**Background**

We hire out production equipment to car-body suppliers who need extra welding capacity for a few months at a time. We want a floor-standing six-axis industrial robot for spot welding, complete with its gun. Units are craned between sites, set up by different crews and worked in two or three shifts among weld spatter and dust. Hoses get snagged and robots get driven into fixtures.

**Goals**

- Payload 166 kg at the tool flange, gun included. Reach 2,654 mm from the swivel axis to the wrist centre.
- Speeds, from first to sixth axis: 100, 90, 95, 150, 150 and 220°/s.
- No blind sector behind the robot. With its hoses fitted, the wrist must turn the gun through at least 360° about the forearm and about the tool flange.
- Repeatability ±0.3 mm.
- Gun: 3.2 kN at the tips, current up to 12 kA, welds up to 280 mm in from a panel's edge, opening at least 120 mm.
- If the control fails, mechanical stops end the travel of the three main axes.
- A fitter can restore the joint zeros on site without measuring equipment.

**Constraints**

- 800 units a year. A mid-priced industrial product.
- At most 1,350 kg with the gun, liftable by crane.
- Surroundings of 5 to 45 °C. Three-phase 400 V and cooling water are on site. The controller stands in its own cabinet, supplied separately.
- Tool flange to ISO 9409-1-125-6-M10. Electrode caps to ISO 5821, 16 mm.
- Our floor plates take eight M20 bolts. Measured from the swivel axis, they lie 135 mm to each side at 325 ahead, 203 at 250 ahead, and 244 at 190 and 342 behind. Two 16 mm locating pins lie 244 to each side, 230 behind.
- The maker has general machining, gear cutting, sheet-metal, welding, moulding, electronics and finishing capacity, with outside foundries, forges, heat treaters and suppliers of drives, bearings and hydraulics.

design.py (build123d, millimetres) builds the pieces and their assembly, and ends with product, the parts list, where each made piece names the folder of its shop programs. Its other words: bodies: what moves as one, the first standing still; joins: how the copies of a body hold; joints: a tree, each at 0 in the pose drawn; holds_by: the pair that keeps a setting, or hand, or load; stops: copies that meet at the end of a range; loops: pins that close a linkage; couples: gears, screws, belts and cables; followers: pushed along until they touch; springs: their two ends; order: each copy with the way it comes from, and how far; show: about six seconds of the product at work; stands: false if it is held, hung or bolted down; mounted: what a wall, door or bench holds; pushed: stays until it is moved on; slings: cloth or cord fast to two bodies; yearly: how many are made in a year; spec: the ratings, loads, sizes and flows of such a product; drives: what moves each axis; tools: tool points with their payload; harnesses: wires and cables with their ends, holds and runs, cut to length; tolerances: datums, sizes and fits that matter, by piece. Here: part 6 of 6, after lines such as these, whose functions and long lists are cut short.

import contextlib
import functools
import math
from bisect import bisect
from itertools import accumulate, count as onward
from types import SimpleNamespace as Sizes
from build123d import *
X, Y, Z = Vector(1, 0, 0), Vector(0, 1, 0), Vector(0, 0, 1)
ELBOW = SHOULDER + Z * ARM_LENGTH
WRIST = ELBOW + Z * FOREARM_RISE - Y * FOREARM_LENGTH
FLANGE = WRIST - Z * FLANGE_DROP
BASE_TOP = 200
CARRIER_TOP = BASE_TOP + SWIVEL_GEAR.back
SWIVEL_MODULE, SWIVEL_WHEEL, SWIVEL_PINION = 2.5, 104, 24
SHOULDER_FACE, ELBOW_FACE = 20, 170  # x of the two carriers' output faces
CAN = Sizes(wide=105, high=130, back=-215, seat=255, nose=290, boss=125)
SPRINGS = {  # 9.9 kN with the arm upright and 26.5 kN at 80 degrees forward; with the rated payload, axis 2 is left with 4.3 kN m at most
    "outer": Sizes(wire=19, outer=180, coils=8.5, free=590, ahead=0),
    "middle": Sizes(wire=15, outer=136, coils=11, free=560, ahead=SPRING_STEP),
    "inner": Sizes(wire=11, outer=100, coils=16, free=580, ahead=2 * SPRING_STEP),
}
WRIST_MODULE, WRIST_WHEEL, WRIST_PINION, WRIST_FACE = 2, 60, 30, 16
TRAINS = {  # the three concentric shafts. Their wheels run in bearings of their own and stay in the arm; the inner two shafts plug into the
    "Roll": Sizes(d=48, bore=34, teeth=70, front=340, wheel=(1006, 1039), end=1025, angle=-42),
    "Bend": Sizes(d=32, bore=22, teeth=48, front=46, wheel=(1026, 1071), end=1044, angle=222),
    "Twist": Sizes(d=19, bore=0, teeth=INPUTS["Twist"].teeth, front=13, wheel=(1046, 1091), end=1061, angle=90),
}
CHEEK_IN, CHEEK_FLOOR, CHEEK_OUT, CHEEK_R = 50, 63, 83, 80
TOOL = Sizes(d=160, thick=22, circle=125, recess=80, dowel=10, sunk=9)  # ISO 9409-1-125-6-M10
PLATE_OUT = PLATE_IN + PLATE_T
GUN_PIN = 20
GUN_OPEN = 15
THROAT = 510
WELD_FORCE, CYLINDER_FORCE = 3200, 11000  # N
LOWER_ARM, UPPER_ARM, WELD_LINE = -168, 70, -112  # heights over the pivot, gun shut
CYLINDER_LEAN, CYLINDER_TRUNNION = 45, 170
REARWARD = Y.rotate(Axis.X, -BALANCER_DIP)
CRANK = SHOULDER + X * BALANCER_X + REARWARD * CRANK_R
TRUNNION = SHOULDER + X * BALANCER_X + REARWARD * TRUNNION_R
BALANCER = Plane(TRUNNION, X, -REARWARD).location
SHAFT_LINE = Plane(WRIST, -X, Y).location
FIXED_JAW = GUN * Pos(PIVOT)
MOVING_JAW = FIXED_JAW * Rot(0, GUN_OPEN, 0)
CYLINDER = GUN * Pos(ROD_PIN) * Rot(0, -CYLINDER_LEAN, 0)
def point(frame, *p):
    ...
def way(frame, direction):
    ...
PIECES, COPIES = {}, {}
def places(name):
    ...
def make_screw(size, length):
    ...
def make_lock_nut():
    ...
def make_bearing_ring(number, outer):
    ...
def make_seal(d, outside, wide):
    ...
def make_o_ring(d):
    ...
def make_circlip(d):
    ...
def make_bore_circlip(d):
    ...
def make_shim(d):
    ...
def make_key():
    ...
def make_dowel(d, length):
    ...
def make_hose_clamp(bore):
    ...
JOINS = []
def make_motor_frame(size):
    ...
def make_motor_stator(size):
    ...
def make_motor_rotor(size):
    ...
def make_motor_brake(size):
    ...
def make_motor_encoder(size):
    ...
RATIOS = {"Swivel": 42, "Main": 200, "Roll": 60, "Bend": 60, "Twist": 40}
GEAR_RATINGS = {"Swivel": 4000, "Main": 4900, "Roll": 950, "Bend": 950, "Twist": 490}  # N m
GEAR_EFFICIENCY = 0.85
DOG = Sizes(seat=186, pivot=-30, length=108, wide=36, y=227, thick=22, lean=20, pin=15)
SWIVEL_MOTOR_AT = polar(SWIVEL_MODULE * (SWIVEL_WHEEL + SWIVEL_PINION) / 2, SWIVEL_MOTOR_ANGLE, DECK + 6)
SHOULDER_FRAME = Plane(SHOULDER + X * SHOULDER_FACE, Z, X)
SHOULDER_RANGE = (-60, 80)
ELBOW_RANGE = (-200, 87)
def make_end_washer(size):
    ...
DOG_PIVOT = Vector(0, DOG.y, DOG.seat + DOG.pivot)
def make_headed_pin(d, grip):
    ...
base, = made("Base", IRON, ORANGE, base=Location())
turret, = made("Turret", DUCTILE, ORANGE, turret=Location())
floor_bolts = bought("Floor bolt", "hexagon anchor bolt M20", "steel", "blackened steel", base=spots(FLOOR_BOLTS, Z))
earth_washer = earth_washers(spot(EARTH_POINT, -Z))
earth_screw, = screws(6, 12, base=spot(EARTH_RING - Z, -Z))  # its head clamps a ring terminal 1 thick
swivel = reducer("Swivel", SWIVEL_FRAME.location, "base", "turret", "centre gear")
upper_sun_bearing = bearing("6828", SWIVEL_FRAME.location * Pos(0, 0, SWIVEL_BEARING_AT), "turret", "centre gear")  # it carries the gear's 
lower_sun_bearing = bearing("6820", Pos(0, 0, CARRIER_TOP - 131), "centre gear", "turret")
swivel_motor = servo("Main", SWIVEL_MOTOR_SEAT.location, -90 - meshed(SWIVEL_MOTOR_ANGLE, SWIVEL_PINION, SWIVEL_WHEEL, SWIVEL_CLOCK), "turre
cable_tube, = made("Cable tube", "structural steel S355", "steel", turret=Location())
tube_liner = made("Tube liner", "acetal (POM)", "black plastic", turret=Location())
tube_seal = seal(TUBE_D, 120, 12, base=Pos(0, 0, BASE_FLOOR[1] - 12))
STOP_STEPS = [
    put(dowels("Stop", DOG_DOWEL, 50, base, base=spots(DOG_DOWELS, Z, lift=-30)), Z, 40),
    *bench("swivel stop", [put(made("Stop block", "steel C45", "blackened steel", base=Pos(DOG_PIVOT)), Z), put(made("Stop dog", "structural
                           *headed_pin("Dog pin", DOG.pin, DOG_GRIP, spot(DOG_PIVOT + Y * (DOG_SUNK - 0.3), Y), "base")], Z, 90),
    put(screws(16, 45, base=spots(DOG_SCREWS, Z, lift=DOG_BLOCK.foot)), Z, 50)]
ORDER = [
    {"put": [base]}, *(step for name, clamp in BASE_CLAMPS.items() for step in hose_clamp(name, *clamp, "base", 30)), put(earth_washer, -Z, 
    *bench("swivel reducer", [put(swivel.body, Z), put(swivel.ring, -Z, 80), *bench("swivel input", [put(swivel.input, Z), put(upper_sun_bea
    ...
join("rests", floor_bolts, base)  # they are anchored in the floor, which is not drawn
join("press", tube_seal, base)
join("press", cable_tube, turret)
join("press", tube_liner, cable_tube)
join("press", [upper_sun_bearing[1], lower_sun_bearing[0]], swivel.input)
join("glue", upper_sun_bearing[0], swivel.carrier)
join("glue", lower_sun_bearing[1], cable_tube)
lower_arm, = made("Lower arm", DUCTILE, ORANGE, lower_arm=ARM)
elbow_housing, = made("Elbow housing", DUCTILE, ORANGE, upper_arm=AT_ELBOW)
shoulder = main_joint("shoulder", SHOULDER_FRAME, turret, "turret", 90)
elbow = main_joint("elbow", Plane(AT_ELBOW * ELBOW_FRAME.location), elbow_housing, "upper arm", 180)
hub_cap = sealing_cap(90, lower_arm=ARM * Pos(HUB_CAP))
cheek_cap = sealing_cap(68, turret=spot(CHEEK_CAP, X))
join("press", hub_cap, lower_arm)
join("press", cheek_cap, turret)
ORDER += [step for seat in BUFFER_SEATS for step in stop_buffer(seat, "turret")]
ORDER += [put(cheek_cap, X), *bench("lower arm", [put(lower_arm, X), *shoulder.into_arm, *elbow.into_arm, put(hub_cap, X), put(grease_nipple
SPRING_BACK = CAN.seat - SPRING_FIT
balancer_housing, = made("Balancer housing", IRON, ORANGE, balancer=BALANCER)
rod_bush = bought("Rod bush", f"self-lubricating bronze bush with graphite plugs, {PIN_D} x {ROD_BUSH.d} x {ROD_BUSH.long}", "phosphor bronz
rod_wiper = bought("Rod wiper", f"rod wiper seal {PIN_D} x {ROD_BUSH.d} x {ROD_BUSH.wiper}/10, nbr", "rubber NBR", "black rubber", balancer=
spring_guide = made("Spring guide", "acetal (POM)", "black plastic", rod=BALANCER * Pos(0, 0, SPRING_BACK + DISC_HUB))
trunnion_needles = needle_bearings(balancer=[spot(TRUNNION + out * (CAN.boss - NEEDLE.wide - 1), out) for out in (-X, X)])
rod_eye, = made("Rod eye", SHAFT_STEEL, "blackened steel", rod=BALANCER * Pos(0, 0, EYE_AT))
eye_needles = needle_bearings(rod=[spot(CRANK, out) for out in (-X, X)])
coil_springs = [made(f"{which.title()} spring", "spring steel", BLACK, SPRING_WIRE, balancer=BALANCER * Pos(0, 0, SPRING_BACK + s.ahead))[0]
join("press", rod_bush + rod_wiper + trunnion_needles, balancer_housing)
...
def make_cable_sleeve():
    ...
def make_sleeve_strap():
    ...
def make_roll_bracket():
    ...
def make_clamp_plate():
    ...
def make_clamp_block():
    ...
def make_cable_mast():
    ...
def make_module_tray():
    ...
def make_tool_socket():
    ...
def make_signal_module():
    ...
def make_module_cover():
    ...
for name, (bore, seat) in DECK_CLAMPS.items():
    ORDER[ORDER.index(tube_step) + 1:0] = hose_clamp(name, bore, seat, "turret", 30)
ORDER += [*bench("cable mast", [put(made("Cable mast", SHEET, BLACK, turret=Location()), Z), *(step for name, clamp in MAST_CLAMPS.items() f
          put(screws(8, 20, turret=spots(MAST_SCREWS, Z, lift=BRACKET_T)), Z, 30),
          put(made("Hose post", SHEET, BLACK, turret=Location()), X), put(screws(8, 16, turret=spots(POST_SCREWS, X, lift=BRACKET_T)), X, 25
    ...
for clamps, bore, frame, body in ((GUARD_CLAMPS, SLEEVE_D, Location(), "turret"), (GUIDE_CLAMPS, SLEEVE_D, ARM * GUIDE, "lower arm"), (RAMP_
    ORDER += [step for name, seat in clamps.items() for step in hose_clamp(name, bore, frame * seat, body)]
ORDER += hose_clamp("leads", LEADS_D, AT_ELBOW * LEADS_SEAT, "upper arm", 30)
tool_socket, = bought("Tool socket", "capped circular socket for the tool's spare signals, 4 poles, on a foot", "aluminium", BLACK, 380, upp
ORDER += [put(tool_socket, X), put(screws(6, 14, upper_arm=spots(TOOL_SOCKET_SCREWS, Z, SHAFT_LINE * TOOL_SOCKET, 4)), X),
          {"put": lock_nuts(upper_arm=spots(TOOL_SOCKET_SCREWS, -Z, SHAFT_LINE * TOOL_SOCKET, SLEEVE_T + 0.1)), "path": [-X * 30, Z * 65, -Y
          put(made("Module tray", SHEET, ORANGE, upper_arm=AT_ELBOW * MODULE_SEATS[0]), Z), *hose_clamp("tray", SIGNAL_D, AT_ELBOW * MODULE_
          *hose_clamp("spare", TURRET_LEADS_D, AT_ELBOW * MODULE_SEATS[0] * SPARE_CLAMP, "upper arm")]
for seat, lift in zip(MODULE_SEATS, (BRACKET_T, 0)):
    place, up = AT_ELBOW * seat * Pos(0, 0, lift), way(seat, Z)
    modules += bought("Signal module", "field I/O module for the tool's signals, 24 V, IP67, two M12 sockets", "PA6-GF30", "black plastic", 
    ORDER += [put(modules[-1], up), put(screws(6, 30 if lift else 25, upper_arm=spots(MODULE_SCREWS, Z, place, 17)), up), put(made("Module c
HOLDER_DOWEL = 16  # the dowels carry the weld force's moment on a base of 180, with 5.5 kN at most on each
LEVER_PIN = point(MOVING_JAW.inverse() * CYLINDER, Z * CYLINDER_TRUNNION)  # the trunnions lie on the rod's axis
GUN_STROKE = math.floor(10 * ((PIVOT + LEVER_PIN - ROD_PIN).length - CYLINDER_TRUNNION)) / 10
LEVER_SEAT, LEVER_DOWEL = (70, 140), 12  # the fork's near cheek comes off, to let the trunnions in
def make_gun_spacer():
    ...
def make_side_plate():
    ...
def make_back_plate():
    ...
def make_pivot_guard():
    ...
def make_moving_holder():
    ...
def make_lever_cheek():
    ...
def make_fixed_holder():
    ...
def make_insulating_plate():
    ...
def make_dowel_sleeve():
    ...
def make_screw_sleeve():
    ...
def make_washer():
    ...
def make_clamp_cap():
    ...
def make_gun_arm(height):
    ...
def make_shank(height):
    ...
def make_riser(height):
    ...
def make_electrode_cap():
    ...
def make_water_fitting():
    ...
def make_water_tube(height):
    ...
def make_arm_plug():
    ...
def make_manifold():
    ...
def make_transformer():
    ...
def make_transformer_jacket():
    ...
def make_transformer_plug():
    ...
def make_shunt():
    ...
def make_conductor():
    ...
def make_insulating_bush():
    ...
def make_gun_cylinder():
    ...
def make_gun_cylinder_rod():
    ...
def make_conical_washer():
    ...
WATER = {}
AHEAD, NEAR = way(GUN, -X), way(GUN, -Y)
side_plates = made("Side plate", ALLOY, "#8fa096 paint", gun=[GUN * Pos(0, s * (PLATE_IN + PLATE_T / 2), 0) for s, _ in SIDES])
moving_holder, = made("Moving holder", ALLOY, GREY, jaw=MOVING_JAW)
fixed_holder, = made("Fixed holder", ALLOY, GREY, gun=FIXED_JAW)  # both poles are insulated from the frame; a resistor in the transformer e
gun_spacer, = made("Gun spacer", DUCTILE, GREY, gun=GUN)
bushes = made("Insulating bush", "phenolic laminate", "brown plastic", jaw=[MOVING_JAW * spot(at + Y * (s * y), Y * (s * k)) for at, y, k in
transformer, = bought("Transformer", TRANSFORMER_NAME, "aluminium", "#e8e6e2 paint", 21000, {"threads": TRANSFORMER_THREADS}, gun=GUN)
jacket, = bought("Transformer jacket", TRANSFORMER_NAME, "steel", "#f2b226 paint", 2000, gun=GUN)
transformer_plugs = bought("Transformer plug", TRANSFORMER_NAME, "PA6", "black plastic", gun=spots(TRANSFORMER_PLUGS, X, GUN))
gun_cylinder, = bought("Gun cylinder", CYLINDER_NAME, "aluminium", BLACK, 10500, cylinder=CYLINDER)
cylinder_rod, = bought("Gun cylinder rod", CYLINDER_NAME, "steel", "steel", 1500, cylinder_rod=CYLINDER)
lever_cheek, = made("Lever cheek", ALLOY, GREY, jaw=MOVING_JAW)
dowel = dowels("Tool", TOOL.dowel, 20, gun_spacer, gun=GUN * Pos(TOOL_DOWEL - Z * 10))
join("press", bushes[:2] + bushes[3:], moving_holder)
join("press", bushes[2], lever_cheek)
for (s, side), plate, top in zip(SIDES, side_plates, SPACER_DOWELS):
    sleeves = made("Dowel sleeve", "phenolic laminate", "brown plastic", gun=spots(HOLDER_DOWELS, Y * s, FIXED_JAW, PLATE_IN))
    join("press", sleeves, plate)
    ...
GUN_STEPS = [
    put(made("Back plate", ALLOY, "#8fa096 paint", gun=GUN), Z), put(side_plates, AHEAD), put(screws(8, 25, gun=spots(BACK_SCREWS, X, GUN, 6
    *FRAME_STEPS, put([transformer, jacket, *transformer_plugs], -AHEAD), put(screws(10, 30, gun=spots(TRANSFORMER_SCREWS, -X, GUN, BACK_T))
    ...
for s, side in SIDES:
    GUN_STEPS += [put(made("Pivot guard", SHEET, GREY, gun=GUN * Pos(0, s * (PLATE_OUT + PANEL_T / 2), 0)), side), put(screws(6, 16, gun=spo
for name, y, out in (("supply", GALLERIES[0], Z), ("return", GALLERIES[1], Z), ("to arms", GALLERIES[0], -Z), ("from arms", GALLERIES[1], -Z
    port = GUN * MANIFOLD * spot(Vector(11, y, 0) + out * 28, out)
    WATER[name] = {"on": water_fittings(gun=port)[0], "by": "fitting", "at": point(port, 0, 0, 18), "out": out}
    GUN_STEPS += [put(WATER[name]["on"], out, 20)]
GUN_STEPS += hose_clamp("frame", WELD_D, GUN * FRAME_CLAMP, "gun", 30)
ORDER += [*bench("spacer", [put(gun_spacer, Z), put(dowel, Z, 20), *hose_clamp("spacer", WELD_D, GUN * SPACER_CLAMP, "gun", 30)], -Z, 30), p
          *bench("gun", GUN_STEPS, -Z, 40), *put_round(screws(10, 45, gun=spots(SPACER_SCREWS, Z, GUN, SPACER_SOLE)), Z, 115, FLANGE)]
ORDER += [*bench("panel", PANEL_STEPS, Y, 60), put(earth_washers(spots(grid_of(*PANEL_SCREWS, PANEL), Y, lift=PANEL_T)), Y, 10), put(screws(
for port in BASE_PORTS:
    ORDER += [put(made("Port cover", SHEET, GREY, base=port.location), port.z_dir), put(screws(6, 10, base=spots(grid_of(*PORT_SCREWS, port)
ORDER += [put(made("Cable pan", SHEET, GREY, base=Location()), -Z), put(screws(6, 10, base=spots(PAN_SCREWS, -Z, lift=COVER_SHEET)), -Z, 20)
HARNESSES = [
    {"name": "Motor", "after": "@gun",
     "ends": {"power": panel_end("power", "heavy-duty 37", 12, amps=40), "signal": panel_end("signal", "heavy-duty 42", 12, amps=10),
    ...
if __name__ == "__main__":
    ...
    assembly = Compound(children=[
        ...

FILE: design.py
        *[place * make_drive_shaft("Roll") for place in places("Roll shaft")],  # Roll shaft
        *[place * make_drive_shaft("Bend") for place in places("Bend shaft")],  # Bend shaft
        *[place * make_drive_shaft("Twist") for place in places("Twist shaft")],  # Twist shaft
        *[place * make_wheel("Roll") for place in places("Roll wheel")],  # Roll wheel
        *[place * make_wheel("Bend") for place in places("Bend wheel")],  # Bend wheel
        *[place * make_wheel("Twist") for place in places("Twist wheel")],  # Twist wheel
        *[place * make_bend_bevel_pinion() for place in places("Bend bevel pinion")],  # Bend bevel pinion
        *[place * make_idler() for place in places("Idler")],  # Idler
        *[place * make_idler_pin() for place in places("Idler pin")],  # Idler pin
        *[place * make_quill() for place in places("Quill")],  # Quill
        *[place * make_tool_flange() for place in places("Tool flange")],  # Tool flange
        *[place * make_seal(45, 62, 8) for place in places("Seal 45x62x8")],  # Seal 45x62x8
        *[place * make_cable_sleeve() for place in places("Cable sleeve")],  # Cable sleeve
        *[place * make_sleeve_strap() for place in places("Sleeve strap")],  # Sleeve strap
        *[place * make_shim(45) for place in places("Shim 45")],  # Shim 45
        *[place * make_bearing_ring("6909", True) for place in places("Bearing 6909 outer")],  # Bearing 6909 outer
        *[place * make_bearing_ring("6909", False) for place in places("Bearing 6909 inner")],  # Bearing 6909 inner
        *[place * make_circlip(45) for place in places("Circlip 45")],  # Circlip 45
        *[place * make_bearing_ring("6003", True) for place in places("Bearing 6003 outer")],  # Bearing 6003 outer
        *[place * make_bearing_ring("6003", False) for place in places("Bearing 6003 inner")],  # Bearing 6003 inner
        *[place * make_twist_bevel() for place in places("Twist bevel")],  # Twist bevel
        *[place * make_shim(17) for place in places("Shim 17")],  # Shim 17
        *[place * make_circlip(16) for place in places("Circlip 16")],  # Circlip 16
        *[place * make_bevel_shaft() for place in places("Bevel shaft")],  # Bevel shaft
        *[place * make_bearing_ring("6005", True) for place in places("Bearing 6005 outer")],  # Bearing 6005 outer
        *[place * make_bearing_ring("6005", False) for place in places("Bearing 6005 inner")],  # Bearing 6005 inner
        *[place * make_shim(25) for place in places("Shim 25")],  # Shim 25
        *[place * make_spacer_ring() for place in places("Spacer ring")],  # Spacer ring
        *[place * make_cheek_gear() for place in places("Cheek gear")],  # Cheek gear
        *[place * make_key() for place in places("Key")],  # Key
        *[place * make_circlip(20) for place in places("Circlip 20")],  # Circlip 20
        *[place * make_bearing_ring("6912", True) for place in places("Bearing 6912 outer")],  # Bearing 6912 outer
        *[place * make_bearing_ring("6912", False) for place in places("Bearing 6912 inner")],  # Bearing 6912 inner
        *[place * make_neck_pad() for place in places("Neck pad")],  # Neck pad
        *[place * make_dowel(TOOL.dowel, 20) for place in places("Output dowel")],  # Output dowel
        *[place * make_screw(10, 70) for place in places("Screw M10x70")],  # Screw M10x70
        *[place * make_bearing_ring("6004", True) for place in places("Bearing 6004 outer")],  # Bearing 6004 outer
        *[place * make_bearing_ring("6004", False) for place in places("Bearing 6004 inner")],  # Bearing 6004 inner
        *[place * make_bore_circlip(42) for place in places("Bore circlip 42")],  # Bore circlip 42
        *[place * make_bend_bevel_wheel() for place in places("Bend bevel wheel")],  # Bend bevel wheel
        *[place * make_shim(20) for place in places("Shim 20")],  # Shim 20
        *[place * make_circlip(19) for place in places("Circlip 19")],  # Circlip 19
        *[place * make_reducer_cover() for place in places("Reducer cover")],  # Reducer cover
        *[place * make_screw(8, 45) for place in places("Screw M8x45")],  # Screw M8x45
        *[place * make_bore_circlip(47) for place in places("Bore circlip 47")],  # Bore circlip 47
        *[place * make_bearing_ring("6202", True) for place in places("Bearing 6202 outer")],  # Bearing 6202 outer
        *[place * make_bearing_ring("6202", False) for place in places("Bearing 6202 inner")],  # Bearing 6202 inner
        *[place * make_gear_cover() for place in places("Gear cover")],  # Gear cover
        *[place * make_screw(6, 14) for place in places("Screw M6x14")],  # Screw M6x14
        *[place * make_bore_circlip(35) for place in places("Bore circlip 35")],  # Bore circlip 35
        *[place * make_screw(8, 25) for place in places("Screw M8x25")],  # Screw M8x25
        *[place * make_bearing_ring("6908", True) for place in places("Bearing 6908 outer")],  # Bearing 6908 outer
        *[place * make_bearing_ring("6908", False) for place in places("Bearing 6908 inner")],  # Bearing 6908 inner
        *[place * make_bearing_ring("6905", True) for place in places("Bearing 6905 outer")],  # Bearing 6905 outer
        *[place * make_bearing_ring("6905", False) for place in places("Bearing 6905 inner")],  # Bearing 6905 inner
        *[place * make_screw(10, 35) for place in places("Screw M10x35")],  # Screw M10x35
        *[place * make_screw(8, 40) for place in places("Screw M8x40")],  # Screw M8x40
        *[place * make_lock_nut() for place in places("Lock nut")],  # Lock nut
        *[place * make_motor_frame("Wrist") for place in places("Wrist motor frame")],  # Wrist motor frame
        *[place * make_motor_stator("Wrist") for place in places("Wrist motor stator")],  # Wrist motor stator
        *[place * make_motor_rotor("Wrist") for place in places("Wrist motor rotor")],  # Wrist motor rotor
        *[place * make_motor_brake("Wrist") for place in places("Wrist motor brake")],  # Wrist motor brake
        *[place * make_motor_encoder("Wrist") for place in places("Wrist motor encoder")],  # Wrist motor encoder
        *[place * make_pinion("Roll") for place in places("Roll pinion")],  # Roll pinion
        *[place * make_end_washer("Wrist") for place in places("Wrist end washer")],  # Wrist end washer
        *[place * make_screw(6, 75) for place in places("Screw M6x75")],  # Screw M6x75
        *[place * make_pinion("Bend") for place in places("Bend pinion")],  # Bend pinion
        *[place * make_screw(6, 45) for place in places("Screw M6x45")],  # Screw M6x45
        *[place * make_pinion("Twist") for place in places("Twist pinion")],  # Twist pinion
        *[place * make_screw(6, 25) for place in places("Screw M6x25")],  # Screw M6x25
        *[place * make_gland() for place in places("Gland")],  # Gland
        *[place * make_panel() for place in places("Panel")],  # Panel
        *[place * make_multipole_socket("power") for place in places("Power socket")],  # Power socket
        *[place * make_screw(4, 8) for place in places("Screw M4x8")],  # Screw M4x8
        *[place * make_multipole_socket("signal") for place in places("Signal socket")],  # Signal socket
        *[place * make_round_socket(40) for place in places("Socket M40")],  # Socket M40
        *[place * make_socket_nut(40) for place in places("Socket nut M40")],  # Socket nut M40
        *[place * make_round_socket(20) for place in places("Socket M20")],  # Socket M20
        *[place * make_socket_nut(20) for place in places("Socket nut M20")],  # Socket nut M20
        *[place * make_round_socket(16) for place in places("Socket M16")],  # Socket M16

        *[place * make_socket_nut(16) for place in places("Socket nut M16")],  # Socket nut M16
        *[place * make_encoder_board() for place in places("Encoder board")],  # Encoder board
        *[place * make_standoff() for place in places("Standoff")],  # Standoff
        *[place * make_screw(3, 8) for place in places("Screw M3x8")],  # Screw M3x8
        *[place * make_zone_switch() for place in places("Zone switch")],  # Zone switch
        *[place * make_switch_bracket() for place in places("Switch bracket")],  # Switch bracket
        *[place * make_screw(8, 16) for place in places("Screw M8x16")],  # Screw M8x16
        *[place * make_screw(5, 30) for place in places("Screw M5x30")],  # Screw M5x30
        *[place * make_cable_mast() for place in places("Cable mast")],  # Cable mast
        *[place * make_hose_post() for place in places("Hose post")],  # Hose post
        *[place * make_hose_clamp(58) for place in places("Hose clamp 58")],  # Hose clamp 58
        *[place * make_spacer_sleeve() for place in places("Spacer sleeve")],  # Spacer sleeve
        *[place * make_cable_guard() for place in places("Cable guard")],  # Cable guard
        *[place * make_screw(8, 35) for place in places("Screw M8x35")],  # Screw M8x35
        *[place * make_horn_plate() for place in places("Horn plate")],  # Horn plate
        *[place * make_screw(6, 10) for place in places("Screw M6x10")],  # Screw M6x10
        *[place * make_hose_guide() for place in places("Hose guide")],  # Hose guide
        *[place * make_hose_ramp() for place in places("Hose ramp")],  # Hose ramp
        *[place * make_roll_bracket() for place in places("Roll bracket")],  # Roll bracket
        *[place * make_clamp_plate() for place in places("Clamp plate")],  # Clamp plate
        *[place * make_clamp_block() for place in places("Clamp block")],  # Clamp block
        *[place * make_hose_clamp(44) for place in places("Hose clamp 44")],  # Hose clamp 44
        *[place * make_screw(6, 65) for place in places("Screw M6x65")],  # Screw M6x65
        *[place * make_tool_socket() for place in places("Tool socket")],  # Tool socket
        *[place * make_module_tray() for place in places("Module tray")],  # Module tray
        *[place * make_hose_clamp(5) for place in places("Hose clamp 5")],  # Hose clamp 5
        *[place * make_signal_module() for place in places("Signal module")],  # Signal module
        *[place * make_module_cover() for place in places("Module cover")],  # Module cover
        *[place * make_side_plate() for place in places("Side plate")],  # Side plate
        *[place * make_moving_holder() for place in places("Moving holder")],  # Moving holder
        *[place * make_fixed_holder() for place in places("Fixed holder")],  # Fixed holder
        *[place * make_gun_spacer() for place in places("Gun spacer")],  # Gun spacer
        *[place * make_insulating_bush() for place in places("Insulating bush")],  # Insulating bush
        *[place * make_transformer() for place in places("Transformer")],  # Transformer
        *[place * make_transformer_jacket() for place in places("Transformer jacket")],  # Transformer jacket
        *[place * make_transformer_plug() for place in places("Transformer plug")],  # Transformer plug
        *[place * make_gun_cylinder() for place in places("Gun cylinder")],  # Gun cylinder
        *[place * make_gun_cylinder_rod() for place in places("Gun cylinder rod")],  # Gun cylinder rod
        *[place * make_lever_cheek() for place in places("Lever cheek")],  # Lever cheek
        *[place * make_dowel(TOOL.dowel, 20) for place in places("Tool dowel")],  # Tool dowel
        *[place * make_dowel_sleeve() for place in places("Dowel sleeve")],  # Dowel sleeve
        *[place * make_dowel(TOOL.dowel, 30) for place in places("Frame dowel")],  # Frame dowel
        *[place * make_insulating_plate() for place in places("Insulating plate")],  # Insulating plate
        *[place * make_dowel(HOLDER_DOWEL, 50) for place in places("Holder dowel")],  # Holder dowel
        *[place * make_screw_sleeve() for place in places("Screw sleeve")],  # Screw sleeve
        *[place * make_washer() for place in places("Washer")],  # Washer
        *[place * make_screw(10, 45) for place in places("Screw M10x45")],  # Screw M10x45
        *[place * make_back_plate() for place in places("Back plate")],  # Back plate
        *[place * make_screw(10, 30) for place in places("Screw M10x30")],  # Screw M10x30
        *[place * make_dowel(LEVER_DOWEL, 30) for place in places("Lever dowel")],  # Lever dowel
        *[place * make_headed_pin(GUN_PIN, 2 * PLATE_OUT) for place in places("Gun pin")],  # Gun pin
        *[place * make_shunt() for place in places("Shunt")],  # Shunt
        *[place * make_conical_washer() for place in places("Conical washer")],  # Conical washer
        *[place * make_conductor() for place in places("Conductor")],  # Conductor
        *[place * make_gun_arm(UPPER_ARM) for place in places("Upper gun arm")],  # Upper gun arm
        *[place * make_shank(UPPER_ARM) for place in places("Upper shank")],  # Upper shank
        *[place * make_riser(UPPER_ARM) for place in places("Upper riser")],  # Upper riser
        *[place * make_electrode_cap() for place in places("Electrode cap")],  # Electrode cap
        *[place * make_clamp_cap() for place in places("Clamp cap")],  # Clamp cap
        *[place * make_water_tube(UPPER_ARM) for place in places("Upper water tube")],  # Upper water tube
        *[place * make_arm_plug() for place in places("Arm plug")],  # Arm plug
        *[place * make_water_fitting() for place in places("Water fitting")],  # Water fitting
        *[place * make_screw(8, 50) for place in places("Screw M8x50")],  # Screw M8x50
        *[place * make_gun_arm(LOWER_ARM) for place in places("Lower gun arm")],  # Lower gun arm
        *[place * make_shank(LOWER_ARM) for place in places("Lower shank")],  # Lower shank
        *[place * make_riser(LOWER_ARM) for place in places("Lower riser")],  # Lower riser
        *[place * make_water_tube(LOWER_ARM) for place in places("Lower water tube")],  # Lower water tube
        *[place * make_manifold() for place in places("Manifold")],  # Manifold
        *[place * make_o_ring(8) for place in places("O-ring 8")],  # O-ring 8
        *[place * make_pivot_guard() for place in places("Pivot guard")],  # Pivot guard
        *[place * make_port_cover() for place in places("Port cover")],  # Port cover
        *[place * make_cable_pan() for place in places("Cable pan")],  # Cable pan
    ])


def hinge(name, on, moves, at, axis, span=None):
    return {"name": name, "type": "hinge", "on": on, "moves": moves, "at": at, "axis": axis, **({"range": span} if span else {})}


def spindle(name, on, at, axis):
    return hinge(name, on, name, at, axis)


def geared(follows, drive, ratio, *between, unit=False):
    return {"follows": follows, "drive": drive, "ratio": ratio, "between": between, **({"unit": True} if unit else {})}


def driven(joint, motor, gear, first_stage, speed, **more):
    """A drive is rated at what its motor gives through the gearing, or at what its reducer bears if that is less."""
    rated = min(10 * math.floor(motor.torque * first_stage * RATIOS[gear] * GEAR_EFFICIENCY / 10), GEAR_RATINGS[gear])
    return {"joint": joint, "by": [motor.stator, motor.rotor], "rated": rated, "peak": 2.5 * rated, "speed": speed, "brake": True, **more}


product = {
    "name": "Six-axis spot welding robot, 166 kg, with servo gun",
    "yearly": 800,
    "pieces": PIECES,
    "bodies": {body: [f"{name}-{k + 1}" for name, copies in COPIES.items() for k, (on, _) in enumerate(copies) if on == body] for body in dict.fromkeys(on for copies in COPIES.values() for on, _ in copies)},
    "joins": JOINS,
    # Ranges are the controller's. Just beyond them axis 1 meets its dog, axes 2 and 3 their buffers, and axis 5 its pads.
    "joints": [
        hinge("swivel", "base", "turret", Z * BASE_TOP, Z, [-180, 180]),
        hinge("shoulder", "turret", "lower arm", SHOULDER_FRAME.origin, X, SHOULDER_RANGE),
        hinge("elbow", "lower arm", "upper arm", ELBOW + X * ELBOW_FACE, X, ELBOW_RANGE),
        hinge("roll", "upper arm", "wrist", ROLL_PLACE.position, Y, [-210, 210]),  # with the gun's hoses fitted; bare, axes 4 and 6 run 360 each way
        hinge("bend", "wrist", "fork", WRIST, X, [-225, 45]),  # 135 to each side of straight
        hinge("twist", "fork", "gun", FLANGE, -Z, [-210, 210]),
        hinge("jaw", "gun", "jaw", FIXED_JAW.position, NEAR),
        hinge("rod eye", "gun", "cylinder rod", CYLINDER.position, NEAR),
        {"name": "squeeze", "type": "slide", "on": "cylinder rod", "moves": "cylinder", "at": point(CYLINDER, 0, 0, CYLINDER_TRUNNION), "axis": way(CYLINDER, Z), "range": [0, GUN_STROKE]},  # until the caps meet; the cylinder goes on by what the arms spring
        hinge("balancer", "turret", "balancer", TRUNNION, X),
        {"name": "rod", "type": "slide", "on": "balancer", "moves": "rod", "at": point(BALANCER, 0, 0, CAN.seat), "axis": -REARWARD, "range": [0, 218]},
        {**hinge("dog", "base", "dog", DOG_PIVOT + Y * (DOG.thick / 2), Y, [0, 2 * DOG.lean]), "holds_by": "load"},  # the turret's lug tips it over, and it lies on either stop by its weight
        spindle("centre gear", "turret", Z * CARRIER_TOP, Z),
        spindle("swivel rotor", "turret", SWIVEL_MOTOR_AT, Z),
        spindle("shoulder rotor", "turret", shoulder.motor.place.position, X),
        spindle("elbow rotor", "upper arm", elbow.motor.place.position, X),
        *(spindle(f"{name.lower()} shaft", "upper arm", point(SHAFT_LINE, 0, 0, t.end), Y) for name, t in TRAINS.items()),
        *(spindle(f"{name.lower()} rotor", "upper arm", motor.place.position, Y) for name, motor in wrist_motors.items()),
        spindle("bend input", "wrist", BEND_PLACE.position, X),
        spindle("upper cross shaft", "fork", WRIST + X * CHEEK_IN, X),
        spindle("idler", "fork", point(IDLER_PLACE, 0, 0, CHEEK_GEARS[0]), X),
        spindle("lower cross shaft", "fork", point(CROSS_PLACES[1], 0, 0, CHEEK_IN), X),
        spindle("twist input", "fork", TWIST_PLACE.position, -Z),
    ],
    "stops": [{"joint": "dog", "at": at, "between": ["Stop dog-1", "Stop block-1"]} for at in (0, 2 * DOG.lean)],
    "followers": [{"joint": "dog", "between": ["Stop dog-1", "Turret-1"], "pushed": True}],
    "loops": [{"between": ["rod", "lower arm"], "at": CRANK, "axis": X}, {"between": ["cylinder", "jaw"], "at": point(MOVING_JAW, LEVER_PIN), "axis": NEAR}],
    # The wrist is coupled: the bend shaft also turns one to one with roll, and the twist shaft with roll and with bend. Each couple names its main driver only
    "couples": [
        geared("centre gear", "swivel", RATIOS["Swivel"], swivel.input, swivel.carrier, unit=True),
        geared("swivel rotor", "centre gear", -SWIVEL_WHEEL / SWIVEL_PINION, "Swivel pinion-1", "Centre gear-1"),
        geared("shoulder rotor", "shoulder", -RATIOS["Main"], shoulder.gear.input, shoulder.gear.case, unit=True),
        geared("elbow rotor", "elbow", RATIOS["Main"], elbow.gear.input, elbow.gear.carrier, unit=True),
        geared("roll shaft", "roll", RATIOS["Roll"], roll.input, roll.carrier, unit=True),
        geared("bend input", "bend", -RATIOS["Bend"], bend.input, bend.case, unit=True),
        geared("bend shaft", "bend input", 1, bend_pinion, "Bend bevel wheel-1"),
        geared("twist input", "twist", RATIOS["Twist"], twist.input, twist.crank, unit=True),
        geared("lower cross shaft", "twist input", -1, "Bevel shaft-2", "Twist bevel-2"),
        geared("idler", "lower cross shaft", -1, idler, "Cheek gear-2"),
        geared("upper cross shaft", "idler", -1, "Cheek gear-1", idler),
        geared("twist shaft", "upper cross shaft", -1, "Twist bevel-1", "Bevel shaft-1"),
        *(geared(f"{name.lower()} rotor", f"{name.lower()} shaft", -WRIST_WHEEL / WRIST_PINION, f"{name} pinion-1", wheels[name]) for name in TRAINS),
    ],
    "springs": [{"copy": copy, "from": ["rod", point(BALANCER, 0, 0, SPRING_BACK + s.ahead)], "to": ["balancer", point(BALANCER, 0, 0, CAN.seat + s.ahead)]} for copy, s in zip(coil_springs, SPRINGS.values())],
    "slings": [["Shunt-1", "gun", "jaw"]],
    "drives": [
        driven("swivel", swivel_motor, "Swivel", SWIVEL_WHEEL / SWIVEL_PINION, 100),
        driven("shoulder", shoulder.motor, "Main", 1, 90),
        driven("elbow", elbow.motor, "Main", 1, 95),
        driven("roll", wrist_motors["Roll"], "Roll", WRIST_WHEEL / WRIST_PINION, 150),
        driven("bend", wrist_motors["Bend"], "Bend", WRIST_WHEEL / WRIST_PINION, 150, **{"with": "roll"}),
        driven("twist", wrist_motors["Twist"], "Twist", WRIST_WHEEL / WRIST_PINION, 220, **{"with": "bend"}),  # it turns with roll as well
        {"joint": "squeeze", "by": [cylinder_rod, gun_cylinder], "rated": CYLINDER_FORCE, "peak": 14000, "speed": 200, "brake": True},
    ],
    "tools": [{"on": "Tool flange-1", "at": FLANGE, "payload_kg": 166}],  # the gun as drawn is part of these 166 kg, not on top of them
    "tolerances": {"together": [["Base", "Stop block"], ["Moving holder", "Lever cheek"]]},  # two dowels share each load, so their holes are reamed through the bolted pair, which then stays together
    "harnesses": HARNESSES,
    "order": ORDER,
    "mounted": [base],
    "stands": False,
    "show": [
        {"move": {"swivel": 35, "shoulder": 28, "elbow": -8, "bend": -20, "twist": -70}, "seconds": 1.4},
        {"move": {"squeeze": GUN_STROKE}, "seconds": 0.4},
        {"move": {"squeeze": 0}, "seconds": 0.4},
        {"move": {"swivel": -25, "shoulder": 15, "elbow": 5, "roll": 60, "bend": -45, "twist": -30}, "seconds": 1.5},
        {"move": {"squeeze": GUN_STROKE}, "seconds": 0.4},
        {"move": {"squeeze": 0}, "seconds": 0.4},
        {"move": {"swivel": 0, "shoulder": 0, "elbow": 0, "roll": 0, "bend": 0, "twist": 0}, "seconds": 1.5},
    ],
    "spec": {
        "grams": 1180000,  # the arm's 1100 kg, and an estimate of 80 kg for the gun
        "mates": [["Tool flange-1", f"PCD {TOOL.circle}"]],
        "work": [{"drive": "squeeze", "by": "motor", "out": "jaw", "travel": GUN_OPEN, "newtons": WELD_FORCE * THROAT, "rated": CYLINDER_FORCE}],
        # The transformer and the two arms lie in series between hoses from the base's panel: 4 l/min take 2 bar. Each is listed alone
        "flows": [{"of": "water", "bar": 4, **{end: WATER[name]["at"] - WATER[name]["out"] * 3 for end, name in zip(("in", "out"), ends)}} for ends in (("supply", "to arms"), ("Lower in", "Lower out"), ("Upper in", "Upper out"))],
    },
}
